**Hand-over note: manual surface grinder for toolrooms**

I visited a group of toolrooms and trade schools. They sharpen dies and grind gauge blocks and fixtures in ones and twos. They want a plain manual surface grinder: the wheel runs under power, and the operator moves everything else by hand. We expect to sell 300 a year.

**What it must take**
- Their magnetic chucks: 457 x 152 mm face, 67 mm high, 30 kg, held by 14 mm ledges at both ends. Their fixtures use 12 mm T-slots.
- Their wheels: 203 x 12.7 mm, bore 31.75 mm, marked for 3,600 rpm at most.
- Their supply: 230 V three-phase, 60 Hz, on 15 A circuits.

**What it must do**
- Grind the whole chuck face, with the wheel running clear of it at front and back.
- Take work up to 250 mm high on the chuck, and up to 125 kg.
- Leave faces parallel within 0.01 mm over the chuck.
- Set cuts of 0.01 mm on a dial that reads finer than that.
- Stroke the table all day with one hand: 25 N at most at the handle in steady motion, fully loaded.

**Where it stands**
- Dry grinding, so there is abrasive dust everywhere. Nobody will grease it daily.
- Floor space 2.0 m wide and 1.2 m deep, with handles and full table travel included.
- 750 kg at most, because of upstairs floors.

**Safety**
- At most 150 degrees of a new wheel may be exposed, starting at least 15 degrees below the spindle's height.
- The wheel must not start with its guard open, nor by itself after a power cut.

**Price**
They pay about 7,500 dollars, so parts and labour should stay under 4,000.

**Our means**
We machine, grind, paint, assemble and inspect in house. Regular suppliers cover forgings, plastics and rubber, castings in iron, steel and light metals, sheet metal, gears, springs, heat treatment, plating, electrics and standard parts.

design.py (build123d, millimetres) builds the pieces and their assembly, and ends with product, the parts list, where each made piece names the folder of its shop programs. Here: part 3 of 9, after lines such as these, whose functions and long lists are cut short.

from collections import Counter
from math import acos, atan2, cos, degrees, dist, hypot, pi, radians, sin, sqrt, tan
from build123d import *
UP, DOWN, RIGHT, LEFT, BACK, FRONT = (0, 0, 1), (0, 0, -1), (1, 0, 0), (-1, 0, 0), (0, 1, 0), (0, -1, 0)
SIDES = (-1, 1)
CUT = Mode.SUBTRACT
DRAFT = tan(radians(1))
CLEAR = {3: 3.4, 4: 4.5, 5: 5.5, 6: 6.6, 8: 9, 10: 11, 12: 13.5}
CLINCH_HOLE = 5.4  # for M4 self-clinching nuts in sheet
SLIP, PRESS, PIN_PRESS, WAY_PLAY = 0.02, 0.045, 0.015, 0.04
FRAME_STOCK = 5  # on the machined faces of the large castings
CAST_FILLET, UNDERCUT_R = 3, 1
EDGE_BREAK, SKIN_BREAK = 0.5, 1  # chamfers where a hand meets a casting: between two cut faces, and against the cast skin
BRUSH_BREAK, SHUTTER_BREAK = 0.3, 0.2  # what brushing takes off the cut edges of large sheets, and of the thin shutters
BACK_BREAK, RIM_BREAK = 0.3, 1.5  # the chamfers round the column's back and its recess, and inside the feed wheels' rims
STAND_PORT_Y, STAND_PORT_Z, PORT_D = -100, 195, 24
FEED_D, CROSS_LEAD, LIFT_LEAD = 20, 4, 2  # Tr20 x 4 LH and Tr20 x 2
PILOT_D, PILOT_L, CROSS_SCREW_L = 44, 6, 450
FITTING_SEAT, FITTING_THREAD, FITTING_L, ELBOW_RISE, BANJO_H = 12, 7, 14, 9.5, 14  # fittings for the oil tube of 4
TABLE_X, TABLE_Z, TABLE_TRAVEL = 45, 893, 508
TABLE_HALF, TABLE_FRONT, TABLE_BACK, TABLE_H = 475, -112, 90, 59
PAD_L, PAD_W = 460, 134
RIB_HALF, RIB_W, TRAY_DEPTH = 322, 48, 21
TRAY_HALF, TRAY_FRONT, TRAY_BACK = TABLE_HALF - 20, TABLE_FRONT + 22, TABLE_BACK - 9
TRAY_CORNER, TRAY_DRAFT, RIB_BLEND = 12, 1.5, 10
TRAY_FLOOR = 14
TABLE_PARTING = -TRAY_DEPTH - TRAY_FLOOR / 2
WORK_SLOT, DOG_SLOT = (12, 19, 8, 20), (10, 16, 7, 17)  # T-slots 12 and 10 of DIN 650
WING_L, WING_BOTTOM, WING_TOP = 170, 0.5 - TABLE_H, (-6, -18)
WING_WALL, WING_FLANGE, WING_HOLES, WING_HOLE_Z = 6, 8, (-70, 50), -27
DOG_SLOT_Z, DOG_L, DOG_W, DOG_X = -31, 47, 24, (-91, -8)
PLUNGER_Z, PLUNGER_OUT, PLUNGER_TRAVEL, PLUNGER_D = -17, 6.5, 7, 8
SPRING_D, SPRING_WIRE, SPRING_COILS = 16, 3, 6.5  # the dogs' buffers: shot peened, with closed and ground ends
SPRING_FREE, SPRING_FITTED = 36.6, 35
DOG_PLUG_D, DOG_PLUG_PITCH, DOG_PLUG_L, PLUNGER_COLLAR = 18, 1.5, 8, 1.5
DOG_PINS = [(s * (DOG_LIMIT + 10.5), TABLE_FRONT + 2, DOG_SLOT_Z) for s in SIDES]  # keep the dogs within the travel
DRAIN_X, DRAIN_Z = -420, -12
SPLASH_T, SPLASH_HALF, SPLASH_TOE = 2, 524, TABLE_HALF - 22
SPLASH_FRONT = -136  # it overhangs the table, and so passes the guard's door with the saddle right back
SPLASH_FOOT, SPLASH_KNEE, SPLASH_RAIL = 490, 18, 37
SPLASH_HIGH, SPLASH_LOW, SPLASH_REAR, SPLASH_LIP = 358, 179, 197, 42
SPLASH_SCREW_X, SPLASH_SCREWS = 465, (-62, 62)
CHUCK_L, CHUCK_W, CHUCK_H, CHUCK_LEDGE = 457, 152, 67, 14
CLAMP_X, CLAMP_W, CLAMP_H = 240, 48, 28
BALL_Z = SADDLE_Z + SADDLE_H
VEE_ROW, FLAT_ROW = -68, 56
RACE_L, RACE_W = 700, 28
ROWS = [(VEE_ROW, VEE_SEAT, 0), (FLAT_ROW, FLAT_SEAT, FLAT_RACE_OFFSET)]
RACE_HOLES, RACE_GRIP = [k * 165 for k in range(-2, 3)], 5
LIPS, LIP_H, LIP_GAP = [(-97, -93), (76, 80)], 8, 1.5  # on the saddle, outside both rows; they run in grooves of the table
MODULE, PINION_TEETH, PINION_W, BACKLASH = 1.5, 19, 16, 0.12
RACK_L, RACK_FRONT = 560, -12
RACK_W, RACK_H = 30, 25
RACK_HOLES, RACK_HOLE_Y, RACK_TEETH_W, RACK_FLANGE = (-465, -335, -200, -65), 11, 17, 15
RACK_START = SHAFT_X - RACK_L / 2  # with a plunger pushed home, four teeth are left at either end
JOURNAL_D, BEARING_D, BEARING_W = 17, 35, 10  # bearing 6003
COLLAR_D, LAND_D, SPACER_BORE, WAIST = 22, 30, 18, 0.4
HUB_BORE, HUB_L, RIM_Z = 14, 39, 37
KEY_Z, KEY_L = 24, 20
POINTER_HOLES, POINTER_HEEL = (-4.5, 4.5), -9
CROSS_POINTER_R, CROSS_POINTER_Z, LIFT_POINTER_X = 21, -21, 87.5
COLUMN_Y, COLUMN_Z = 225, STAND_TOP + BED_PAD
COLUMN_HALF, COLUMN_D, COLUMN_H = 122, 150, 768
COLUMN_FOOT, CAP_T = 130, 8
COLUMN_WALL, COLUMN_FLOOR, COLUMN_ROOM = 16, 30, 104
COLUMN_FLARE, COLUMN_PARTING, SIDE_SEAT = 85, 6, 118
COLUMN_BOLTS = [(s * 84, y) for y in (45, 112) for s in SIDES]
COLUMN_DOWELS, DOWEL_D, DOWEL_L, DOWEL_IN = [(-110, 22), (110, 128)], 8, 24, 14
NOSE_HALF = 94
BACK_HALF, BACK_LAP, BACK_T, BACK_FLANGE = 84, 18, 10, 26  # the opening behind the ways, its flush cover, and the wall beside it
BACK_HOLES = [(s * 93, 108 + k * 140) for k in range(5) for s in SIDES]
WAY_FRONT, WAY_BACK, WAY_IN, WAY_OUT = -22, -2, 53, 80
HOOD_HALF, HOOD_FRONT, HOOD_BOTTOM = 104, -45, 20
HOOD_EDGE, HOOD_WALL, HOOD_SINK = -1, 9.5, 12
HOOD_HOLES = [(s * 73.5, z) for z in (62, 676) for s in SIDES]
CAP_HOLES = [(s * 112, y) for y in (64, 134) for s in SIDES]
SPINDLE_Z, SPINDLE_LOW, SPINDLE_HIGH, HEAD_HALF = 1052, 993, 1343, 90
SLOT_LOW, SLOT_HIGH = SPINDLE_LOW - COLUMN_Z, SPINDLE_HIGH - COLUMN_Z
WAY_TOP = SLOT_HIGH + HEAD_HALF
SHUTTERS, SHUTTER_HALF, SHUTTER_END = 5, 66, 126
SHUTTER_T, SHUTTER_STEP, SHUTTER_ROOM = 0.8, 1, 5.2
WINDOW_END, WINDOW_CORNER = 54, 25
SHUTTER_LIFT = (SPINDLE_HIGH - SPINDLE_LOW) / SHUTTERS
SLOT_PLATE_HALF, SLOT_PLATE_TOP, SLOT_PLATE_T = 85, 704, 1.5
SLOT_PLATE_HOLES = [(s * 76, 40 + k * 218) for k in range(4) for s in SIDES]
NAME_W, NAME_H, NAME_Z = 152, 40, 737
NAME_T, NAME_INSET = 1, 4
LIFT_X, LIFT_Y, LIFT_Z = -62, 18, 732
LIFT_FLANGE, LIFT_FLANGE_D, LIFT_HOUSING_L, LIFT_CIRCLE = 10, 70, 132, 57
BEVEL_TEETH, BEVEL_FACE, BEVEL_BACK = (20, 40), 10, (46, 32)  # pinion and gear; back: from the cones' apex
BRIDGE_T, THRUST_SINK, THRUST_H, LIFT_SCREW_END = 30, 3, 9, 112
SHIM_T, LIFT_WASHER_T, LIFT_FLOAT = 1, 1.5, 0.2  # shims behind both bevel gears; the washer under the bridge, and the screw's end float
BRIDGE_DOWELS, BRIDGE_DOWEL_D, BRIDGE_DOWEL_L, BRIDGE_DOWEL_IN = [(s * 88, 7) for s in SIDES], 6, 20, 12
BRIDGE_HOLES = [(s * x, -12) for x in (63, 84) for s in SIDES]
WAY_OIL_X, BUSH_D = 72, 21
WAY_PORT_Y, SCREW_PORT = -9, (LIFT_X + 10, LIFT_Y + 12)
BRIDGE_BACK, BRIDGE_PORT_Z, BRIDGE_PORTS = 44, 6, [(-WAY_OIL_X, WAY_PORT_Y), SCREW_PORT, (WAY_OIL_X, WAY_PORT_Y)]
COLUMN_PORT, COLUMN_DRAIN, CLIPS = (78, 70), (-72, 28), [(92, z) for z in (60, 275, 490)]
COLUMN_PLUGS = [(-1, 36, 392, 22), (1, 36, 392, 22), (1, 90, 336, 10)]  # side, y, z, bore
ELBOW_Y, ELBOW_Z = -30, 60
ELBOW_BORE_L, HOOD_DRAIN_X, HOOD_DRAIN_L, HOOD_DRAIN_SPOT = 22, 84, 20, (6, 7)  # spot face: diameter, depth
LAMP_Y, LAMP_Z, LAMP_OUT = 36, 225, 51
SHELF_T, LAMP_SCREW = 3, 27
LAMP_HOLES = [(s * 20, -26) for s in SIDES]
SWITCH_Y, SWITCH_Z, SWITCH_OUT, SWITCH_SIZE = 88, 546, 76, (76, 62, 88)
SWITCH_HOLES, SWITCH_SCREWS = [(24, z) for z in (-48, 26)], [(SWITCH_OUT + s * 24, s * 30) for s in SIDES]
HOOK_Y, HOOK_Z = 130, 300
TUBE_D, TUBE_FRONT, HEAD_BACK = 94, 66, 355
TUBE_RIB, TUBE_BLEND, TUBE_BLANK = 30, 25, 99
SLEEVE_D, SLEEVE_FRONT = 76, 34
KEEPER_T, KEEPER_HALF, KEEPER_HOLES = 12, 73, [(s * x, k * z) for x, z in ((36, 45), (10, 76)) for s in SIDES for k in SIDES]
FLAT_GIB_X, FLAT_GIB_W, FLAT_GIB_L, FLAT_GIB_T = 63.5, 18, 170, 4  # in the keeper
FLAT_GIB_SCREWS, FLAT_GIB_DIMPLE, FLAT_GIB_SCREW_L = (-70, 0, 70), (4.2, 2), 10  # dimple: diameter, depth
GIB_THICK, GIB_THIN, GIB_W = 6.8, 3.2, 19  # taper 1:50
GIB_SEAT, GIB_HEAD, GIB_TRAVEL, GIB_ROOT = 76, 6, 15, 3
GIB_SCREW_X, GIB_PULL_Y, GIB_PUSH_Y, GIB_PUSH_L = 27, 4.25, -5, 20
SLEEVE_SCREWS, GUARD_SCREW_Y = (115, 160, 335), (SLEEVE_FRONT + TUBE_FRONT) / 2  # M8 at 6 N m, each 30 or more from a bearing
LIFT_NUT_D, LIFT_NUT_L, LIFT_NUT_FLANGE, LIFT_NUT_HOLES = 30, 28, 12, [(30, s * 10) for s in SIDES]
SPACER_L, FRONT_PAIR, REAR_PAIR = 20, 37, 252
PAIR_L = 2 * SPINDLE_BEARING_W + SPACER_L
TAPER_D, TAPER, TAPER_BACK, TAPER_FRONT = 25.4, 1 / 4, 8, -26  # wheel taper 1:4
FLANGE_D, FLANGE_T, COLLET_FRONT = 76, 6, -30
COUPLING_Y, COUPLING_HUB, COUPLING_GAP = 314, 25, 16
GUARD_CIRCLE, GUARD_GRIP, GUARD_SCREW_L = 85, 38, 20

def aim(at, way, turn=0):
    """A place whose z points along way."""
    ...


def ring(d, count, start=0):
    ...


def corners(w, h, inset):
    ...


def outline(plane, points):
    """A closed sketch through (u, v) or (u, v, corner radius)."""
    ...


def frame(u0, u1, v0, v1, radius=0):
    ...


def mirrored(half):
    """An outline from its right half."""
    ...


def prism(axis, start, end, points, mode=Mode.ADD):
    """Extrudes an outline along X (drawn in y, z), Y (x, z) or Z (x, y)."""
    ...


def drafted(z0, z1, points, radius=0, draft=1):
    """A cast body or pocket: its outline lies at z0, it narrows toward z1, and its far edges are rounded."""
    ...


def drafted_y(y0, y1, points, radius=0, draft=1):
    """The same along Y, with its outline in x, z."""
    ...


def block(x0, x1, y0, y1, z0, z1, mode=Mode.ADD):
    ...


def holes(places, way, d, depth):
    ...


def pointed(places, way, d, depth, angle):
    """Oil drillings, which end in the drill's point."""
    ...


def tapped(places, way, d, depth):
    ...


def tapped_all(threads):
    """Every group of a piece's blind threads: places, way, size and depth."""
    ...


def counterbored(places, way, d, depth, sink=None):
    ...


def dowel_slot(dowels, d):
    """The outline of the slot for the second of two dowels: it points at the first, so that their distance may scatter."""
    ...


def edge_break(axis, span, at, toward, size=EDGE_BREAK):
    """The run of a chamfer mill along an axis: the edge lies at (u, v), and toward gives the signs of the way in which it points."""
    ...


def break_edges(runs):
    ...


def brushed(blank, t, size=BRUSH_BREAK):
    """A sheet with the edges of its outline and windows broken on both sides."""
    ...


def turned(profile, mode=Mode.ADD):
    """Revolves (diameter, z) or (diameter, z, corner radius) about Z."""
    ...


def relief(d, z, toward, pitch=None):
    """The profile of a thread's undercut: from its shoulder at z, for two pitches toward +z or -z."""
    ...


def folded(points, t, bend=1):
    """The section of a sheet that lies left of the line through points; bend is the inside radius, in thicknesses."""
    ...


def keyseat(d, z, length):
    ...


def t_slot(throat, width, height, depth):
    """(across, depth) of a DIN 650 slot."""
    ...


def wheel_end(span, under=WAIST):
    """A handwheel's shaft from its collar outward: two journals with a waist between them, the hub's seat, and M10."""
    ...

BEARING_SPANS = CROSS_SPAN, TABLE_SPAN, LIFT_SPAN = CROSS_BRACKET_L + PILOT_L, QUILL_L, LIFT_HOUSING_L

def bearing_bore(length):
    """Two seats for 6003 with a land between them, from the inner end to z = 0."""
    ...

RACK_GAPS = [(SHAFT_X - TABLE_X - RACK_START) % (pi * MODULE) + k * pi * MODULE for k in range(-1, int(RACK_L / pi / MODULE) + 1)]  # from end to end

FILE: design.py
def make_rack():  # origin at its left end, on its back
    step, line, slope = pi * MODULE, MODULE - RACK_H, tan(radians(20))
    with BuildPart() as rack:
        block(0, RACK_L, 0, RACK_W, -RACK_H, 0)
        with BuildSketch(Plane.XZ):
            with Locations(*[(x, line) for x in RACK_GAPS]):
                Polygon(*[(s * (step / 4 - v * slope), v) for s, v in ((-1, -MODULE), (1, -MODULE), (1, 1.25 * MODULE), (-1, 1.25 * MODULE))], align=None)
        extrude(amount=RACK_W, dir=BACK, mode=CUT)
        block(0, RACK_L, RACK_TEETH_W, RACK_W, -RACK_H, -RACK_FLANGE, CUT)
        holes([(x - RACK_START, RACK_HOLE_Y - RACK_FRONT, 0) for x in RACK_HOLES], DOWN, CLEAR[5], RACK_FLANGE)
    return rack.part


def make_pad(length):  # under a clamping lever
    with BuildPart() as pad:
        turned([(0, 0), (5.4, 0), (6, 0.3), (6, length - 0.3), (5.4, length), (0, length)])
    return pad.part


# ---------------------------------------------------------------- table

def cast_table(stock=0):
    """Poured face down; all but its back, tray and rooms is machined."""
    over = stock + 2
    quarter = [(RIB_HALF, RIB_W / 2, 6), (PAD_L / 2, RIB_W / 2, RIB_BLEND), (PAD_L / 2, PAD_W / 2, 6)]
    half = [(x, -y, r) for x, y, r in quarter[::-1]] + quarter
    with BuildPart() as tray:  # round the work pad and the slotted rib
        add(drafted(stock, -TRAY_DEPTH, frame(-TRAY_HALF, TRAY_HALF, TRAY_FRONT, TRAY_BACK, TRAY_CORNER), draft=TRAY_DRAFT))
        add(drafted(-TRAY_DEPTH, stock, mirrored(half), draft=TRAY_DRAFT), mode=CUT)
        fillet(tray.edges().group_by(Axis.Z)[0], 4)
    with BuildPart() as table:
        add([drafted(TABLE_PARTING, z, frame(-TABLE_HALF - over, TABLE_HALF + over, TABLE_FRONT - over, TABLE_BACK + 0.5)) for z in (stock, -TABLE_H - stock)])
        add(tray.part, mode=CUT)
        # rooms between the cross ribs of the underside
        ribs = [*RACK_HOLES, *[-x for x in RACK_HOLES[::-1]]]
        add([drafted(-TABLE_H - stock, -TRAY_DEPTH - TRAY_FLOOR, frame(x0 + 8, x1 - 8, -44, 32, 10), 5, 2) for x0, x1 in zip(ribs, ribs[1:])], mode=CUT)
    return table.part


WORK_SLOT_SECTION = [(u, -v) for u, v in t_slot(*WORK_SLOT)]
DOG_SLOT_SECTION = [(TABLE_FRONT + v, DOG_SLOT_Z + u) for u, v in t_slot(*DOG_SLOT)]
LIP_GROOVES = [frame(y0 - LIP_GAP, y1 + LIP_GAP, -TABLE_H - 1, BALL_Z - TABLE_Z + LIP_H + LIP_GAP) for y0, y1 in LIPS]
TABLE_THREADS = {
    "races": ([(x, row - offset, BALL_Z - TABLE_Z + seat) for row, seat, offset in ROWS for x in RACE_HOLES], UP, 4, 9),
    "rack": ([(x, RACK_HOLE_Y, -TABLE_H) for x in RACK_HOLES], UP, 5, 12),
    "left wing": ([(-TABLE_HALF, y, WING_HOLE_Z) for y in WING_HOLES], RIGHT, 6, 14),
    "right wing": ([(TABLE_HALF, y, WING_HOLE_Z) for y in WING_HOLES], LEFT, 6, 14),
}
SPLASH_HOLES, SPLASH_THREAD = [(s * SPLASH_SCREW_X, y) for s in SIDES for y in SPLASH_SCREWS], 13


def table_breaks():
    """The edges of its front, back and ends, of both T-slots, of the tray, the work pad and the rib, and of the grooves and seats below."""
    length, lean, runs = (-TABLE_HALF - 1, TABLE_HALF + 1), TRAY_DEPTH * tan(radians(TRAY_DRAFT)), []
    for s, side, rim, size in zip(SIDES, (TABLE_FRONT, TABLE_BACK), (TRAY_FRONT, TRAY_BACK), (EDGE_BREAK, SKIN_BREAK)):
        runs += [*[edge_break("X", length, (side, z), (s, k), size) for k, z in zip(SIDES, (-TABLE_H, 0))],
                 *[edge_break("Z", (-TABLE_H - 1, 1), (k * TABLE_HALF, side), (k, s), size) for k in SIDES],
                 *[edge_break("Y", (TABLE_FRONT - 1, TABLE_BACK + 1), (s * TABLE_HALF, z), (s, k)) for k, z in zip(SIDES, (-TABLE_H, 0))],
                 edge_break("X", length, (TABLE_FRONT, DOG_SLOT_Z + s * DOG_SLOT[0] / 2), (-1, -s)),
                 edge_break("X", (-RIB_HALF, RIB_HALF), (s * WORK_SLOT[0] / 2, 0), (-s, 1)),
                 edge_break("X", (TRAY_CORNER - TRAY_HALF, TRAY_HALF - TRAY_CORNER), (rim, 0), (-s, 1), SKIN_BREAK),
                 edge_break("Y", (TRAY_FRONT + TRAY_CORNER, TRAY_BACK - TRAY_CORNER), (s * TRAY_HALF, 0), (-s, 1), SKIN_BREAK),
                 edge_break("X", (-PAD_L / 2, PAD_L / 2), (s * (PAD_W / 2 - lean), 0), (s, 1), SKIN_BREAK),
                 *[edge_break("X", (k * (PAD_L / 2 + RIB_BLEND), k * RIB_HALF), (s * (RIB_W / 2 - lean), 0), (s, 1), SKIN_BREAK) for k in SIDES]]
    grooves = [(y0 - LIP_GAP, y1 + LIP_GAP) for y0, y1 in LIPS] + [(row - RACE_W / 2, row + RACE_W / 2) for row, *_ in ROWS]
    return runs + [edge_break("X", length, (y, -TABLE_H), (-s, -1)) for walls in grooves for s, y in zip(SIDES, walls)]


def make_table():
    ball = BALL_Z - TABLE_Z
    with BuildPart() as table:
        add(cast_table())
        block(-TABLE_HALF, TABLE_HALF, TABLE_FRONT, TABLE_BACK + 1, -TABLE_H, 0, Mode.INTERSECT)
        prism("X", -RIB_HALF - 10, RIB_HALF + 10, WORK_SLOT_SECTION, CUT)
        prism("X", -TABLE_HALF, TABLE_HALF, DOG_SLOT_SECTION, CUT)
        for row, seat, offset in ROWS:  # seats of the races
            block(-TABLE_HALF, TABLE_HALF, row - RACE_W / 2, row + RACE_W / 2, -TABLE_H, ball + seat, CUT)
        for groove in LIP_GROOVES:  # with the saddle's lips, a labyrinth in front of and behind the ways
            prism("X", -TABLE_HALF, TABLE_HALF, groove, CUT)
        tapped_all(TABLE_THREADS)
        tapped([(x, y, 0) for x, y in SPLASH_HOLES], DOWN, 6, SPLASH_THREAD)
        holes(DOG_PINS, BACK, 6 - PIN_PRESS, 30)
        holes([(DRAIN_X, TABLE_BACK + 1, DRAIN_Z)], FRONT, 16, 17)
        break_edges(table_breaks())
    return table.part


def wing_body(x0, x1, y0, y1, under, radius):
    """Drafted from the open bottom up to the sloping top, or, as a room with a square end at x0, to so much under it."""
    root, tip = WING_TOP
    with BuildPart() as body:
        add(drafted(WING_BOTTOM, 0, frame(x0 - 5, x1, y0, y1)))
        split(bisect_by=Plane((0, 0, root - under), z_dir=(root - tip, 0, WING_L)), keep=Keep.BOTTOM)
        if under:
            split(bisect_by=Plane.YZ.offset(x0))
        fillet([e for e in body.edges() if e.center().X > 1 and e.center().Z > WING_BOTTOM + 1], radius)
    return body.part


def cast_wing():
    """Two rooms with a rib between them, and stock on the flange."""
    rib = (TABLE_FRONT + TABLE_BACK) / 2
    with BuildPart() as wing:
        add(wing_body(1, WING_L, TABLE_FRONT, TABLE_BACK, 0, 5))
        for span in ((TABLE_FRONT + WING_WALL, rib - 2), (rib + 2, TABLE_BACK - WING_WALL)):
            add(wing_body(WING_FLANGE, WING_L - WING_WALL, *span, WING_WALL, 4), mode=CUT)
    return wing.part


# Notches in the flange let the saddle's lips and wipers pass
WING_NOTCHES = [(LIPS[0][0] - 2, VEE_ROW + RACE_W / 2 + 2), (FLAT_ROW - RACE_W / 2 - 4, LIPS[1][1] + 2)]
WING_NOTCH_TOP, WING_NOTCH_R = WING_BOTTOM + 10, 6


def make_wing(side):
    """A hollow extension that keeps grit off the ways at the end of the stroke."""
    with BuildPart() as wing:
        add(cast_wing())
        split(bisect_by=Plane.YZ)
        holes([(0, y, WING_HOLE_Z) for y in WING_HOLES], RIGHT, CLEAR[6], WING_FLANGE)
        for span in WING_NOTCHES:
            prism("X", 0, WING_FLANGE + 1, frame(*span, WING_BOTTOM - 2 * WING_NOTCH_R, WING_NOTCH_TOP, WING_NOTCH_R), CUT)
        if side < 0:
            mirror(about=Plane.YZ, mode=Mode.REPLACE)
    return wing.part


def make_left_wing():
    return make_wing(-1)


def make_right_wing():
    return make_wing(1)


def make_splash_wall(left, right, inward, sill=0):
    """A long wall of the splash guard: a rail with a folded edge between the cheeks of the two hoods, and a sill that reaches in over the table's rim."""
    t, start, end = SPLASH_T, left[0][0], right[-1][0]
    relief, notch = SPLASH_RAIL - 4 * t, mirrored([(-SPLASH_TOE, 0), (-SPLASH_TOE, 4 * t)]) if sill else []
    with BuildPart() as wall:
        prism("Y", 0, inward * t, [(-SPLASH_HALF, SPLASH_KNEE), (-SPLASH_FOOT, 0), *notch, (SPLASH_FOOT, 0), (SPLASH_HALF, SPLASH_KNEE), *right, (end, relief), (start, relief), *left])
        prism("X", start + 2, end - 2, folded([(0, relief), (0, SPLASH_RAIL), (inward * 11, SPLASH_RAIL)][::-inward], t))
        if sill:
            prism("X", 2 - SPLASH_TOE, SPLASH_TOE - 2, folded([(0, 4 * t), (0, 0), (sill, 0)], t))
    return wall.part


def cut_splash_front():
    left = [(-265, SPLASH_RAIL), (-265, SPLASH_LOW, 4), (-448, SPLASH_LOW, 4), (SPLASH_LIP - SPLASH_HALF, SPLASH_HIGH), (-SPLASH_HALF, SPLASH_HIGH, 3)]
    return make_splash_wall(left, [(SPLASH_HALF, SPLASH_LOW), (482, SPLASH_LOW, 4), (436, SPLASH_RAIL)], 1, TABLE_FRONT + 6 - SPLASH_FRONT)


def make_splash_front():
    return brushed(cut_splash_front(), SPLASH_T)


def cut_splash_back():
    left = [(-408, SPLASH_RAIL), (SPLASH_LIP - SPLASH_HALF, SPLASH_HIGH), (-SPLASH_HALF, SPLASH_HIGH, 3)]
    return make_splash_wall(left, [(SPLASH_HALF, SPLASH_REAR), (468, SPLASH_REAR, 4), (410, SPLASH_RAIL)], -1)


def make_splash_back():
    return brushed(cut_splash_back(), SPLASH_T)


SPLASH_SPAN = (SPLASH_FRONT + SPLASH_T, TABLE_BACK - SPLASH_T)


def cut_left_splash_end():
    with BuildPart() as end:
        prism("Y", *SPLASH_SPAN, folded([(SPLASH_LIP - SPLASH_HALF, SPLASH_HIGH), (-SPLASH_HALF, SPLASH_HIGH), (-SPLASH_HALF, SPLASH_KNEE), (-SPLASH_FOOT, 0), (-SPLASH_TOE, 0)], SPLASH_T))
        holes([(-SPLASH_SCREW_X, y, 0) for y in SPLASH_SCREWS], UP, 7, SPLASH_T)
    return end.part


def make_left_splash_end():
    return brushed(cut_left_splash_end(), SPLASH_T)


def cut_right_splash_end():
    with BuildPart() as end:
        prism("Y", *SPLASH_SPAN, folded([(SPLASH_TOE, 0), (SPLASH_FOOT, 0), (SPLASH_HALF, SPLASH_KNEE), (SPLASH_HALF, SPLASH_REAR)], SPLASH_T))
        prism("X", SPLASH_FOOT, SPLASH_HALF, [(SPLASH_SPAN[0], SPLASH_LOW), (SPLASH_SPAN[1], SPLASH_REAR), (SPLASH_SPAN[0], SPLASH_REAR)], CUT)
        holes([(SPLASH_SCREW_X, y, 0) for y in SPLASH_SCREWS], UP, 7, SPLASH_T)
    return end.part


def make_right_splash_end():
    return brushed(cut_right_splash_end(), SPLASH_T)


DOG_SIDE, DOG_THREAD = frame(-DOG_L / 2, DOG_L / 2, PLUNGER_Z - DOG_W / 2, 10, 2), DOG_PLUG_L + 2
DOG_CORE, DOG_BORE = DOG_PLUG_D - DOG_PLUG_PITCH, DOG_PLUG_L + SPRING_FITTED + PLUNGER_COLLAR
SPRING_ENDS = (DOG_PLUG_L - DOG_L / 2, DOG_PLUG_L + SPRING_FITTED - DOG_L / 2)


def make_dog():  # origin on its bolt; the plunger points to +x
    """Its face meets the stop finger, level with its bolt, before the plunger reaches the plug: a hard stop can't swivel it."""
    with BuildPart() as dog:
        prism("Y", -DOG_W / 2, DOG_W / 2, DOG_SIDE)
        holes([(0, -DOG_W / 2, 0)], BACK, CLEAR[8], DOG_W)
        for d, depth in ((PLUNGER_D, DOG_L), (DOG_CORE, DOG_BORE), (DOG_PLUG_D, DOG_THREAD)):
            holes([(-DOG_L / 2, 0, PLUNGER_Z)], RIGHT, d, depth)
    return dog.part


PLUNGER_TIP = DOG_L / 2 + PLUNGER_OUT - SPRING_ENDS[1]
PLUNGER_NOSE = [(PLUNGER_D - 2, PLUNGER_TIP), (PLUNGER_D - 0.05, PLUNGER_TIP - 1), (PLUNGER_D - 0.05, PLUNGER_COLLAR), (DOG_CORE - 0.4, PLUNGER_COLLAR)]
PLUNGER_TAIL = [(PLUNGER_D - 0.4, PLUNGER_TRAVEL - SPRING_FITTED), (PLUNGER_D, PLUNGER_TRAVEL - SPRING_FITTED + 0.2), (PLUNGER_D, 0), (DOG_CORE - 0.4, 0)]


def make_dog_plunger():  # z = 0 is the spring's seat
    with BuildPart() as plunger:
        turned([(0, PLUNGER_TAIL[0][1]), *PLUNGER_TAIL, *PLUNGER_NOSE[::-1], (0, PLUNGER_NOSE[0][1])])
    return plunger.part


def make_dog_spring():
    return make_tube(SPRING_D - 2 * SPRING_WIRE, SPRING_D, SPRING_FITTED)


CLAMP_PLAN, CLAMP_HEEL = [(-20, -CLAMP_W / 2, 3), (24, -CLAMP_W / 2, 20), (24, CLAMP_W / 2, 20), (-20, CLAMP_W / 2, 3)], 9


def make_chuck_clamp():  # origin under its stud; the toe points to -x
    with BuildPart() as clamp:
        prism("Z", 0, CLAMP_H, CLAMP_PLAN)
        block(-CLAMP_W, CLAMP_HEEL, -CLAMP_W / 2, CLAMP_W / 2, 0, CHUCK_LEDGE, CUT)
        holes([(0, 0, 0)], UP, CLEAR[10], CLAMP_H)
    return clamp.part


# ---------------------------------------------------------------- column and downfeed

SHUTTER_RECESS = frame(-SHUTTER_HALF - 0.3, SHUTTER_HALF + 0.3, SLOT_LOW - SHUTTER_END, SLOT_HIGH + SHUTTER_END, 5)
SPINDLE_WINDOW = frame(-51, 51, SLOT_LOW - WINDOW_END, SLOT_HIGH + WINDOW_END, WINDOW_CORNER)
# Between the ways: the head stops on the sill, and the cutter runs out in the ears beside it
WAY_SILL = SLOT_LOW - HEAD_HALF
WAY_SLOT = [(s * x, z, r) for s in SIDES for x, z, r in [(WAY_IN - 14, WAY_SILL, 0), (WAY_IN - 14, WAY_SILL - 12, 6), (WAY_IN, WAY_SILL - 12, 6), (WAY_IN, WAY_TOP + 20, 6)][::s]]
BEHIND_WAYS, BRIDGE_SEAT = frame(-WAY_OUT - 2, WAY_OUT + 2, WAY_BACK, COLUMN_WALL + 2), frame(-NOSE_HALF, NOSE_HALF, WAY_FRONT - 20, COLUMN_WALL + 12, 10)
# The back is open behind the ways over their whole length, so that they are milled, ground and measured straight from behind
BACK_ENDS = (WAY_SILL - 28, WAY_TOP + 8)
BACK_OPENING = frame(-BACK_HALF, BACK_HALF, *BACK_ENDS, 8)
BACK_SEAT, BACK_PLAN = [frame(-BACK_HALF - lap, BACK_HALF + lap, BACK_ENDS[0] - lap, SLOT_HIGH + SHUTTER_END + lap, 10) for lap in (BACK_LAP + 0.5, BACK_LAP)]
REAR_SCREWS, BACK_SCREWS = [[(x, z) for x, z in SLOT_PLATE_HOLES + CLIPS if (z > BACK_ENDS[0]) == on_cover] for on_cover in (False, True)]  # M4, in the column and in the cover
BRACKET_SEATS = [frame(-6, LAMP_Y + 37, LAMP_Z - 43, LAMP_Z + 3, 5), frame(SWITCH_Y - 3, SWITCH_Y + 43, SWITCH_Z - 69, SWITCH_Z + 47, 5)]
SIDE_HOLES = [*COLUMN_PLUGS, (-1, *COLUMN_PORT, PORT_D)]  # for a lifting bar, to reach the head, and for the oil tubes
LIFT_PAD = (LIFT_Y - 36, LIFT_Y + 42, LIFT_Z - 85)
LIFT_FACE = (LIFT_PAD[0] - 20, LIFT_PAD[1] + 20, LIFT_PAD[2] - 20, COLUMN_H + 20)


def column_section(z):
    half = COLUMN_HALF + (COLUMN_FOOT - COLUMN_HALF) * (1 - z / COLUMN_FLARE)
    back = half - COLUMN_D * DRAFT
    return outline(Plane.XY.offset(z), [(-half, 0, COLUMN_PARTING), (half, 0, COLUMN_PARTING), (back, COLUMN_D, 10), (-back, COLUMN_D, 10)])


def cast_column(stock=0):
    """The outside, poured with the ways down; the pad on the right carries the handwheel's housing."""
    top, (*ends, low) = COLUMN_H + stock, LIFT_PAD
    with BuildPart() as pad:
        add([drafted_y(COLUMN_PARTING, y, frame(HOOD_HALF + 1, COLUMN_HALF + 4, low, COLUMN_H + 7)) for y in ends])
        fillet(pad.edges().filter_by(Axis.X).sort_by(Axis.Z)[1:3], 10)
    with BuildPart() as column:
        loft([column_section(-stock), column_section(COLUMN_FLARE)])
        extrude(column_section(COLUMN_FLARE), amount=top - COLUMN_FLARE)
        add(drafted_y(0, WAY_FRONT - stock, frame(-NOSE_HALF, NOSE_HALF, HOOD_BOTTOM, WAY_TOP + FRAME_STOCK + 2, 4)))
        fillet(column.faces().filter_by(Axis.Y).sort_by(Axis.Y)[1].inner_wires()[0].edges(), CAST_FILLET)
        add(pad.part)
        fillet(column.edges(Select.NEW).filter_by(lambda e: e.center().Z < top - 1), CAST_FILLET)
    return column.part


def column_core(prints=0):
    """The room inside, the opening in the back with a thicker wall beside it, and a recess under the ways that takes the elevating nut."""
    flange = COLUMN_D - BACK_FLANGE
    half = [(COLUMN_ROOM, COLUMN_WALL, 8), (COLUMN_ROOM, flange, 8), (BACK_HALF - 12, flange, 8), (BACK_HALF - 22, COLUMN_D - COLUMN_WALL, 8)]
    with BuildPart() as core:
        prism("Z", COLUMN_FLOOR + 2, COLUMN_H + prints, mirrored(half))
        fillet(core.edges().group_by(Axis.Z)[0], 6)
        add(drafted_y(COLUMN_WALL, WAY_BACK - 4, frame(-WAY_OUT - 4, WAY_OUT + 4, COLUMN_FLOOR + 40, WAY_SILL - 5, 8), 3))
        add(drafted_y(flange - 1, COLUMN_D + prints, BACK_OPENING))
    return core.part


HOUSING_SCREWS = ring(LIFT_CIRCLE, 3)
DOWEL_ROOM, BRIDGE_DOWEL_ROOM = DOWEL_L - DOWEL_IN + 2, BRIDGE_DOWEL_L - BRIDGE_DOWEL_IN + 2
COLUMN_THREADS = {
    "bridge": ([(x, y, WAY_TOP) for x, y in BRIDGE_HOLES], DOWN, 8, 17),
    "cap": ([(x, y, COLUMN_H) for x, y in CAP_HOLES], DOWN, 6, 14),
    "slot plate and clips": ([(x, COLUMN_D, z) for x, z in REAR_SCREWS], FRONT, 4, 9),
    "back": ([(x, COLUMN_D - BACK_T, z) for x, z in BACK_HOLES], FRONT, 5, 10),
    "cord hook": ([(SIDE_SEAT, HOOK_Y, HOOK_Z)], LEFT, 8, 18),
    "housing": ([(COLUMN_HALF, LIFT_Y + y, LIFT_Z + z) for y, z in HOUSING_SCREWS], LEFT, 5, 10),
    "lamp bracket": ([(SIDE_SEAT, LAMP_Y + y, LAMP_Z + z) for y, z in LAMP_HOLES], LEFT, 6, 16),
    "isolator bracket": ([(SIDE_SEAT, SWITCH_Y + y, SWITCH_Z + z) for y, z in SWITCH_HOLES], LEFT, 6, 16),
}


def column_breaks():
    """The edges of the cover's seat, of the back's two ends, and of the handwheel's pad."""
    (_, low, corner), _, (half, high, _), _ = BACK_SEAT
    runs = [edge_break("Z", (LIFT_PAD[2], COLUMN_H + 1), (COLUMN_HALF, LIFT_PAD[0]), (1, -1), SKIN_BREAK)]
    for s, rim, end in zip(SIDES, (low, high), (0, COLUMN_H)):
        runs += [edge_break("Z", (low + corner, high - corner), (s * half, COLUMN_D), (-s, 1)),
                 edge_break("X", (corner - half, half - corner), (COLUMN_D, rim), (1, -s)),
                 edge_break("X", (-COLUMN_FOOT, COLUMN_FOOT), (COLUMN_D, end), (1, s))]
    return runs


def make_column():
    with BuildPart() as column:
        add(cast_column())
        split(bisect_by=Plane.XY.offset(COLUMN_H), keep=Keep.BOTTOM)
        add(column_core(), mode=CUT)
        # the ways are lips on both sides of the front slot
        prism("Z", WAY_SILL - 20, COLUMN_H, BEHIND_WAYS, CUT)
        prism("Y", WAY_FRONT, WAY_BACK, WAY_SLOT, CUT)
        prism("Z", WAY_TOP, COLUMN_H, BRIDGE_SEAT, CUT)
        holes([(x, y, WAY_TOP) for x, y in BRIDGE_DOWELS], DOWN, BRIDGE_DOWEL_D - PIN_PRESS, BRIDGE_DOWEL_IN)
        tapped([(x, WAY_FRONT, z) for x, z in HOOD_HOLES[:2]], BACK, 5, 11)
        # foot
        counterbored([(x, y, COLUMN_FLOOR + 4) for x, y in COLUMN_BOLTS], DOWN, 12, COLUMN_FLOOR + 4, 4)
        holes([(*COLUMN_DOWELS[0], 0)], UP, DOWEL_D, DOWEL_ROOM)
        prism("Z", 0, DOWEL_ROOM, dowel_slot(COLUMN_DOWELS, DOWEL_D), CUT)
        holes([(*COLUMN_DRAIN, 0)], UP, 8, COLUMN_FLOOR + 4)
        # back
        prism("Y", COLUMN_D - BACK_T, COLUMN_D, BACK_SEAT, CUT)
        # sides
        block(COLUMN_HALF, COLUMN_FOOT, *LIFT_FACE, CUT)
        holes([(COLUMN_HALF, LIFT_Y, LIFT_Z)], LEFT, PILOT_D, 40)
        for seat in BRACKET_SEATS:
            prism("X", SIDE_SEAT, COLUMN_FOOT, seat, CUT)
        for s, y, z, d in SIDE_HOLES:
            holes([(s * SIDE_SEAT, y, z)], (-s, 0, 0), d, 20)
            holes([(s * SIDE_SEAT, y, z)], (s, 0, 0), d + 6, 10)
        holes([(SIDE_SEAT, HOOK_Y, HOOK_Z)], RIGHT, 17, 10)
        tapped_all(COLUMN_THREADS)
        break_edges(column_breaks())
    return column.part


BACK_TAPS = [(-x, z, 0) for x, z in BACK_SCREWS]  # seen from behind


def make_column_back():  # z = 0 is its outer face
    """Closes the column's box behind the ways, and guides the rear shutters."""
    with BuildPart() as back:
        prism("Z", -BACK_T, 0, BACK_PLAN)
        prism("Z", -BACK_T, 0, SPINDLE_WINDOW, CUT)
        prism("Z", -SHUTTER_ROOM, 0, SHUTTER_RECESS, CUT)
        chamfer(back.edges().group_by(Axis.Z)[-1], BACK_BREAK)
        counterbored([(x, z, 0) for x, z in BACK_HOLES], DOWN, 5, BACK_T)
        holes(BACK_TAPS, DOWN, 4, BACK_T)
    return back.part


HOOD_CHANNEL, HOOD_DRAIN_WAY = frame(-NOSE_HALF - 2, NOSE_HALF + 2, WAY_FRONT, 10), tuple(Vector(DOWN).rotate(Axis.X, -15))
HOOD_DRAIN = Vector(HOOD_DRAIN_X, ELBOW_Y, ELBOW_Z) - Vector(HOOD_DRAIN_WAY) * HOOD_DRAIN_L
HOOD_THREADS = {
    "slot plate": ([(x, HOOD_FRONT, z) for x, z in SLOT_PLATE_HOLES], BACK, 4, 11),
    "pointer": ([(LIFT_POINTER_X + u, HOOD_FRONT, LIFT_Z) for u in POINTER_HOLES], BACK, 4, 8),
}


def cast_hood(stock=0):
    """A channel with two ribs, of which the lower one catches the way oil."""
    half, ribs = NOSE_HALF - 1, WAY_FRONT + 3
    with BuildPart() as hood:
        add(drafted_y(HOOD_EDGE + stock, HOOD_FRONT, frame(-HOOD_HALF, HOOD_HALF, HOOD_BOTTOM, COLUMN_H + 4)))
        fillet(hood.edges().group_by(Axis.Y)[0].filter_by(Axis.Z), 8)
        if stock:
            extrude(hood.faces().sort_by(Axis.Y)[0], amount=stock, taper=3)
        add(drafted_y(HOOD_EDGE + stock, ribs, frame(-half - 0.5, half + 0.5, 0, COLUMN_H + 20)), mode=CUT)
        for span in ((HOOD_HOLES[0][1] + 12, WAY_TOP + 2), (WAY_TOP + BRIDGE_T - 4, COLUMN_H + 20)):
            add(drafted_y(ribs, HOOD_FRONT + HOOD_WALL, frame(-half, half, *span, 5), 3), mode=CUT)
        add(drafted_y(HOOD_FRONT + HOOD_WALL, HOOD_FRONT - stock, SPINDLE_WINDOW), mode=CUT)
    return hood.part


def make_hood():
    with BuildPart() as hood:
        add(cast_hood())
        split(bisect_by=Plane.XY.offset(COLUMN_H), keep=Keep.BOTTOM)
        prism("Z", 0, COLUMN_H, HOOD_CHANNEL, CUT)
        prism("Y", HOOD_FRONT, HOOD_FRONT + SHUTTER_ROOM, SHUTTER_RECESS, CUT)
        holes([(HOOD_HALF + 1, LIFT_Y, LIFT_Z)], LEFT, PILOT_D + 4, 15)
        counterbored([(x, HOOD_FRONT, z) for x, z in HOOD_HOLES], BACK, 5, 25, HOOD_SINK)
        tapped_all(HOOD_THREADS)
        holes([(x, HOOD_FRONT, NAME_Z + z) for x, z in corners(NAME_W, NAME_H, NAME_INSET)], BACK, 2.1, 11)
        holes([(HOOD_HALF - 1, ELBOW_Y, ELBOW_Z)], RIGHT, 15, 2)
        holes([(HOOD_HALF - 1, ELBOW_Y, ELBOW_Z)], LEFT, 8, 12)
        holes([(HOOD_HALF - 1, ELBOW_Y, ELBOW_Z)], LEFT, 7, ELBOW_BORE_L)
        holes([HOOD_DRAIN], HOOD_DRAIN_WAY, *HOOD_DRAIN_SPOT)
        holes([HOOD_DRAIN], HOOD_DRAIN_WAY, 3, HOOD_DRAIN_L)
    return hood.part


def cast_column_cap(stock=0):
    half = [(HOOD_HALF - 1, HOOD_FRONT, 8), (HOOD_HALF, LIFT_PAD[0], 6), (COLUMN_HALF, LIFT_PAD[0], 8), (COLUMN_HALF - COLUMN_D * DRAFT, COLUMN_D, 10)]
    return drafted(-stock, CAP_T, mirrored(half), 3)


def make_column_cap():
    with BuildPart() as cap:
        add(cast_column_cap())
        holes([(x, y, 0) for x, y in CAP_HOLES], UP, CLEAR[6], CAP_T)
    return cap.part


def cut_slot_plate():
    low, high = SLOT_LOW - SHUTTER_END + 6, SLOT_HIGH + WINDOW_END - 2
    with BuildPart() as plate:
        with BuildSketch():
            with Locations((0, (HOOD_BOTTOM + SLOT_PLATE_TOP) / 2)):
                RectangleRounded(2 * SLOT_PLATE_HALF, SLOT_PLATE_TOP - HOOD_BOTTOM, 3)
            with Locations((0, (low + high) / 2)):
                RectangleRounded(110, high - low, WINDOW_CORNER, mode=CUT)
            with Locations(*SLOT_PLATE_HOLES):
                Circle(CLEAR[4] / 2, mode=CUT)
        extrude(amount=SLOT_PLATE_T)
    return plate.part


def make_slot_plate():
    return brushed(cut_slot_plate(), SLOT_PLATE_T)


def tube_section(play=0):
    """The head's tube: round, with a flat rib blended in on top."""
    r, half, blend = TUBE_D / 2 + play, TUBE_RIB / 2 + play, TUBE_BLEND - play
    corner, reach = hypot(half, r), r + blend
    turn = atan2(half, r) + acos((reach**2 + corner**2 - blend**2) / (2 * reach * corner))
    left, right = [(s * r * sin(turn), r * cos(turn)) for s in SIDES]
    with BuildSketch() as section:
        with BuildLine():
            ThreePointArc(left, (0, -r), right)
            RadiusArc(right, (half, r), blend)
            Line((half, r), (-half, r))
            RadiusArc((-half, r), left, blend)
        make_face()
    return section.face()


def cut_shutter(k):
    """Each shutter's slot is one lift longer than that of the one behind it: the rising head picks them up in turn."""
    free = k * SHUTTER_LIFT
    with BuildPart() as shutter:
        with BuildSketch():
            with Locations((0, free / 2)):
                RectangleRounded(2 * SHUTTER_HALF, free + 2 * SHUTTER_END, 6)
                if free:
                    RectangleRounded(TUBE_D + 1, TUBE_D + 1 + free, WINDOW_CORNER, mode=CUT)
                else:
                    add(tube_section(0.5), mode=CUT)
        extrude(amount=SHUTTER_T)
    return shutter.part


def make_shutter(k):
    return brushed(cut_shutter(k), SHUTTER_T, SHUTTER_BREAK)


def make_label(w, h, inset):
    with BuildPart() as plate:
        with BuildSketch():
            RectangleRounded(w, h, 2)
            with Locations(*corners(w, h, inset)):
                Circle(1.1, mode=CUT)
        extrude(amount=NAME_T)
    return plate.part


def cut_nameplate():
    return make_label(NAME_W, NAME_H, NAME_INSET)


def make_nameplate():
    return brushed(cut_nameplate(), NAME_T)


BRIDGE_PLAN = frame(1 - NOSE_HALF, NOSE_HALF - 1, WAY_FRONT, BRIDGE_BACK, 3)

# Channels in its underside share a way's oil out to the back, the front and the inner face
WAY_CHANNELS = [[(WAY_OIL_X, WAY_BACK + 2), (WAY_OIL_X, WAY_PORT_Y), (WAY_OIL_X - 5, WAY_FRONT - 1)], [(WAY_OIL_X, WAY_BACK - 3), (WAY_IN - 1, WAY_BACK - 3)]]
BRIDGE_CHANNELS, CHANNEL_W, CHANNEL_DEPTH = [[(s * x, y) for x, y in line] for s in SIDES for line in WAY_CHANNELS], 2, 1


def make_bridge():
    """Ties the tops of the ways together and carries the elevating screw; two dowels hold it, and so the bevel gear, true to the pinion's bore."""
    with BuildPart() as bridge:
        prism("Z", 0, BRIDGE_T, BRIDGE_PLAN)
        holes([(LIFT_X, LIFT_Y, 0)], UP, BUSH_D, BRIDGE_T)
        holes([(LIFT_X, LIFT_Y, BRIDGE_T)], DOWN, 30, THRUST_SINK)
        counterbored([(x, y, BRIDGE_T) for x, y in BRIDGE_HOLES], DOWN, 8, BRIDGE_T)
        holes([(*BRIDGE_DOWELS[0], 0)], UP, BRIDGE_DOWEL_D, BRIDGE_T)
        prism("Z", 0, BRIDGE_DOWEL_ROOM, dowel_slot(BRIDGE_DOWELS, BRIDGE_DOWEL_D), CUT)
        for x, y in BRIDGE_PORTS:  # oil to both ways and to the screw; the left drilling also wets the porous bush
            pointed([(x, BRIDGE_BACK, BRIDGE_PORT_Z)], FRONT, 5, BRIDGE_BACK + 2 - y, 140)
            holes([(x, BRIDGE_BACK, BRIDGE_PORT_Z)], FRONT, 6, FITTING_THREAD)
            holes([(x, y, 0)], UP, 3, BRIDGE_PORT_Z)
        with BuildSketch():
            for line in BRIDGE_CHANNELS:
                for a, b in zip(line, line[1:]):
                    SlotCenterPoint((Vector(a) + Vector(b)) / 2, b, CHANNEL_W)
        extrude(amount=CHANNEL_DEPTH, mode=CUT)
        tapped([(x, WAY_FRONT, z - WAY_TOP) for x, z in HOOD_HOLES[2:]], BACK, 5, 11)
    return bridge.part


# The nut clamps gear and shims on the screw's shoulder, and they rest on the thrust bearing. Upward, collar and washer meet the bridge itself.
GEAR_SHOULDER, COLLAR_FACE = BRIDGE_T - THRUST_SINK + THRUST_H, -LIFT_FLOAT - LIFT_WASHER_T  # from the bridge's underside
GEAR_Z, GEAR_HUB = GEAR_SHOULDER + SHIM_T, 17  # the bevel gear's back, and its length
LIFT_THREAD, LIFT_ROOT, LIFT_COLLAR, GEAR_TOP = (LIFT_SCREW_END - WAY_TOP, -12), 17, (FEED_D, -6), GEAR_Z + GEAR_HUB - 1
GEAR_SEAT = [(HUB_BORE - 1, GEAR_TOP), (HUB_BORE - SLIP, GEAR_TOP - 0.5), (HUB_BORE - SLIP, GEAR_SHOULDER), (JOURNAL_D - 0.4, GEAR_SHOULDER),
             (JOURNAL_D - 0.03, GEAR_SHOULDER - 0.5), (JOURNAL_D - 0.03, COLLAR_FACE), (LIFT_COLLAR[0], COLLAR_FACE)]


def make_elevating_screw():  # z = 0 is the bridge's underside
    (end, start), top = LIFT_THREAD, GEAR_TOP + 16
    with BuildPart() as screw:
        turned([(0, end), (LIFT_ROOT, end), (FEED_D, end + 1.5), (FEED_D, start), (LIFT_ROOT, start), (LIFT_ROOT, LIFT_COLLAR[1]), LIFT_COLLAR, *GEAR_SEAT[::-1],
                *relief(10, GEAR_TOP, 1), (10, top - 1), (8, top), (0, top)])
        keyseat(HUB_BORE, GEAR_Z + 8, 12)
    return screw.part


LIFT_NUT_PLAN, LIFT_NUT_BOSS = frame(-18, 39, -18, 18, 4), [(LIFT_NUT_D - 2, LIFT_NUT_L), (LIFT_NUT_D - SLIP, LIFT_NUT_L - 1), (LIFT_NUT_D - SLIP, 0)]


def make_elevating_nut():  # the head rests on its flange
    with BuildPart() as nut:
        prism("Z", -LIFT_NUT_FLANGE, 0, LIFT_NUT_PLAN)
        turned([(0, 0), (0, LIFT_NUT_L), *LIFT_NUT_BOSS])
        holes([(0, 0, -LIFT_NUT_FLANGE)], UP, FEED_D, LIFT_NUT_FLANGE + LIFT_NUT_L)
        holes([(x, y, 0) for x, y in LIFT_NUT_HOLES], DOWN, CLEAR[6], LIFT_NUT_FLANGE)
    return nut.part


HOUSING_PILOT = [(PILOT_D - 2, -LIFT_HOUSING_L), (PILOT_D - SLIP, 1 - LIFT_HOUSING_L), (PILOT_D - SLIP, -LIFT_FLANGE), (LIFT_FLANGE_D, -LIFT_FLANGE)]


def make_elevating_housing():
    with BuildPart() as housing:
        turned([(LIFT_FLANGE_D, 0), *HOUSING_PILOT[::-1], *bearing_bore(LIFT_HOUSING_L)])
        counterbored([(x, y, 0) for x, y in HOUSING_SCREWS], DOWN, 5, LIFT_FLANGE)
    return housing.part


BEVEL_Z = LIFT_X + BEVEL_BACK[0] - COLUMN_HALF - LIFT_FLANGE  # the bevel pinion's back, along the elevating shaft
BEVEL_SEAT = [(11, BEVEL_Z - 22), (12 - SLIP, BEVEL_Z - 21.5), (12 - SLIP, BEVEL_Z + SHIM_T), (COLLAR_D, BEVEL_Z + SHIM_T)]


def make_elevating_shaft():
    with BuildPart() as shaft:
        turned([(0, BEVEL_SEAT[0][1]), *BEVEL_SEAT, *wheel_end(LIFT_SPAN)])
        keyseat(HUB_BORE, KEY_Z, KEY_L)
        keyseat(12, BEVEL_Z - 10, 12)
    return shaft.part


def make_lamp_bracket():
    with BuildPart() as bracket:
        prism("Y", -34, 34, folded([(LAMP_OUT + 34, 0), (0, 0), (0, -40)], SHELF_T))
        holes([(0, y, z) for y, z in LAMP_HOLES], RIGHT, CLEAR[6], SHELF_T)
        holes([(LAMP_OUT + s * LAMP_SCREW, k * LAMP_SCREW, 0) for s in SIDES for k in SIDES], DOWN, CLINCH_HOLE, SHELF_T)
    return bracket.part


def make_isolator_bracket():
    with BuildPart() as bracket:
        prism("Z", -66, 44, folded([(0, 40), (0, 0), (SWITCH_OUT + 36, 0)], SHELF_T))
        block(52, SWITCH_OUT + 36, 0, SHELF_T, -66, -42, CUT)
        holes([(0, y, z) for y, z in SWITCH_HOLES], RIGHT, CLEAR[6], SHELF_T)
        holes([(x, 0, z) for x, z in SWITCH_SCREWS], BACK, CLEAR[4], SHELF_T)
    return bracket.part


# ---------------------------------------------------------------- head and spindle

TONGUE_FRONT, SLIDE_FACE = COLUMN_Y + WAY_FRONT - WAY_PLAY, COLUMN_Y + WAY_BACK
GIB_Y = SLIDE_FACE - 10


def gib_face(z):
    return WAY_IN - (GIB_THICK + GIB_THIN) / 2 - (GIB_THICK - GIB_THIN) * z / (2 * HEAD_HALF)


TONGUE = [(WAY_PLAY - WAY_IN, -HEAD_HALF), (gib_face(-HEAD_HALF), -HEAD_HALF), (gib_face(HEAD_HALF), HEAD_HALF), (WAY_PLAY - WAY_IN, HEAD_HALF)]
GIB_NOTCH, LIFT_AXIS = frame(GIB_SCREW_X - 9, WAY_IN + 10, TONGUE_FRONT - 10, SLIDE_FACE, 5), (LIFT_X, COLUMN_Y + LIFT_Y)
GIB_THREAD = ([(GIB_SCREW_X, GIB_Y + GIB_PULL_Y, GIB_SEAT - GIB_TRAVEL)], DOWN, 5, 25)
GUTTER_END, GUTTER_W, GUTTER_DEPTH = (SCREW_PORT[0], COLUMN_Y + SCREW_PORT[1]), 12, 3  # catches the bridge's drops and leads them to the nut
GUARD_BOLTS = ring(GUARD_CIRCLE, 4, 45)
GUARD_THREADS = ([(x, TUBE_FRONT, z) for x, z in GUARD_BOLTS], BACK, 5, 14)
TUBE_NOSE = [(TUBE_D - 2, TUBE_FRONT), (TUBE_BLANK, TUBE_FRONT + (TUBE_BLANK - TUBE_D) / 2 + 1)]
# In each wing a groove leads the oil down from the top, and three spread it across the way
WING_GROOVE, WING_CUTTER, CROSS_GROOVES, CROSS_GROOVE_D = (4, 1), 32, (-60, 0, 60), 8  # groove: width, depth


def cast_head(stock=0):
    """The wings and the barrel behind them, which stay as cast."""
    back = SLIDE_FACE + 42
    with BuildPart() as head:
        add(drafted_y(SLIDE_FACE - stock, back, frame(-WAY_OUT, WAY_OUT, -HEAD_HALF - 4, HEAD_HALF + 4)))
        fillet(head.edges().group_by(Axis.Y)[-1].filter_by(Axis.Z), 6)
        add(drafted_y(back, HEAD_BACK + stock, frame(-52, 52, -56, 56, 30)))
        fillet(head.faces().filter_by(Axis.Y).sort_by(Axis.Y)[1].inner_wires()[0].edges(), 8)
    return head.part


def make_head():
    """Its wings bear on the backs of the ways, its tongue runs between them, and its tube carries the cartridge."""
    with BuildPart() as head:
        extrude(Plane.XZ.offset(-TUBE_FRONT) * tube_section(), amount=TONGUE_FRONT - TUBE_FRONT, dir=BACK)
        add(aim((0, 0, 0), BACK) * make_turned((0, TUBE_FRONT), *TUBE_NOSE, (TUBE_BLANK, SLIDE_FACE), (0, SLIDE_FACE)), mode=Mode.INTERSECT)
        tapped(*GUARD_THREADS)
        # inside the column
        add(cast_head())
        block(-WAY_OUT - 1, WAY_OUT + 1, 0, HEAD_BACK, -HEAD_HALF, HEAD_HALF, Mode.INTERSECT)
        prism("Y", TONGUE_FRONT, SLIDE_FACE, TONGUE)
        for s in SIDES:
            floor = SLIDE_FACE + WING_GROOVE[1]
            prism("X", *[s * WAY_OIL_X + k * WING_GROOVE[0] / 2 for k in SIDES], frame(floor - 40, floor, CROSS_GROOVES[0] - WING_CUTTER / 2, 2 * HEAD_HALF, WING_CUTTER / 2), CUT)
            holes([(s * (WAY_IN + 4), floor - CROSS_GROOVE_D / 2, z) for z in CROSS_GROOVES], (s, 0, 0), CROSS_GROOVE_D, WAY_OUT)
        holes([(0, TUBE_FRONT, 0)], BACK, SLEEVE_D, HEAD_BACK)
        prism("Z", GIB_SEAT - GIB_TRAVEL, HEAD_HALF, GIB_NOTCH, CUT)
        tapped(*GIB_THREAD)
        tapped([(x, TONGUE_FRONT, z) for x, z in KEEPER_HOLES], BACK, 6, 13)
        holes([(0, y, 0) for y in SLEEVE_SCREWS], UP, 8, 60)
        with BuildSketch(Plane.XY.offset(HEAD_HALF)):
            SlotCenterPoint((Vector(LIFT_AXIS) + Vector(GUTTER_END)) / 2, GUTTER_END, GUTTER_W)
        extrude(amount=-GUTTER_DEPTH, mode=CUT)
        holes([(*LIFT_AXIS, -HEAD_HALF)], UP, FEED_D + 5, 2 * HEAD_HALF)
        holes([(*LIFT_AXIS, -HEAD_HALF)], UP, LIFT_NUT_D, LIFT_NUT_L + 2)
        tapped([(LIFT_AXIS[0] + x, LIFT_AXIS[1] + y, -HEAD_HALF) for x, y in LIFT_NUT_HOLES], UP, 6, 15)
    return head.part


KEEPER_PLAN, KEEPER_BORE = frame(-KEEPER_HALF, KEEPER_HALF, 1 - HEAD_HALF, HEAD_HALF - 1, 4), TUBE_BLANK + 1
KEEPER_REBATE = (WAY_IN - 0.5, FLAT_GIB_T + 0.5)  # for the flat gibs: inner edge, depth
KEEPER_TAPS = [(s * FLAT_GIB_X, z, KEEPER_T) for s in SIDES for z in FLAT_GIB_SCREWS]


def make_keeper():
    with BuildPart() as keeper:
        prism("Z", 0, KEEPER_T, KEEPER_PLAN)
        holes([(0, 0, 0)], UP, KEEPER_BORE, KEEPER_T)
        counterbored([(x, z, KEEPER_T) for x, z in KEEPER_HOLES], DOWN, 6, KEEPER_T)
        for s in SIDES:
            block(s * KEEPER_REBATE[0], s * KEEPER_HALF, -HEAD_HALF, HEAD_HALF, 0, KEEPER_REBATE[1], CUT)
        holes(KEEPER_TAPS, DOWN, 6, KEEPER_T)
    return keeper.part


FLAT_GIB_DIMPLES = [(0, z, FLAT_GIB_T) for z in FLAT_GIB_SCREWS]


def make_flat_gib():  # z = 0 runs on the way's front
    """Three set screws in the keeper carry it by their dog points, and take up the head's play fore and aft."""
    with BuildPart() as gib:
        Box(FLAT_GIB_W, FLAT_GIB_L, FLAT_GIB_T, align=(Align.CENTER, Align.CENTER, Align.MIN))
        holes(FLAT_GIB_DIMPLES, DOWN, *FLAT_GIB_DIMPLE)
    return gib.part


def gib_side(stock=0, root=GIB_ROOT):
    top, low, face = GIB_SEAT + GIB_HEAD, GIB_TRAVEL - HEAD_HALF, WAY_IN + stock
    return [(gib_face(low), low), (face, low), (face, top), (GIB_SCREW_X - 6, top), (GIB_SCREW_X - 6, GIB_SEAT), (gib_face(GIB_SEAT), GIB_SEAT, root)]


def make_gib():
    """A cap screw draws it down against a set screw, which locks it; its travel takes up 0.25 of play and wear."""
    with BuildPart() as gib:
        prism("Y", -GIB_W / 2, GIB_W / 2, gib_side())
        holes([(GIB_SCREW_X, GIB_PULL_Y, GIB_SEAT)], UP, CLEAR[5], GIB_HEAD)
        holes([(GIB_SCREW_X, GIB_PUSH_Y, GIB_SEAT)], UP, 4, GIB_HEAD)
    return gib.part


# The cartridge's pieces are turned about z, which points to the rear.

def taper(z):
    return TAPER_D - (TAPER_BACK - z) * TAPER


NOSE_END, SPINDLE_END, FRONT_SHOULDER = COLLET_FRONT - 11, COUPLING_Y + COUPLING_HUB, FRONT_PAIR + PAIR_L
FRONT_THREAD, REAR_THREAD = (22, FRONT_PAIR + 2), (COUPLING_Y, REAR_PAIR + PAIR_L - 2)  # free end, and the far side of the undercut
SEAT_UNDERCUTS = [(FRONT_SHOULDER - 2.5, FRONT_SHOULDER), (REAR_PAIR, REAR_PAIR + 2.5)]  # for the grinding wheel
SEAT_ROOT = 28
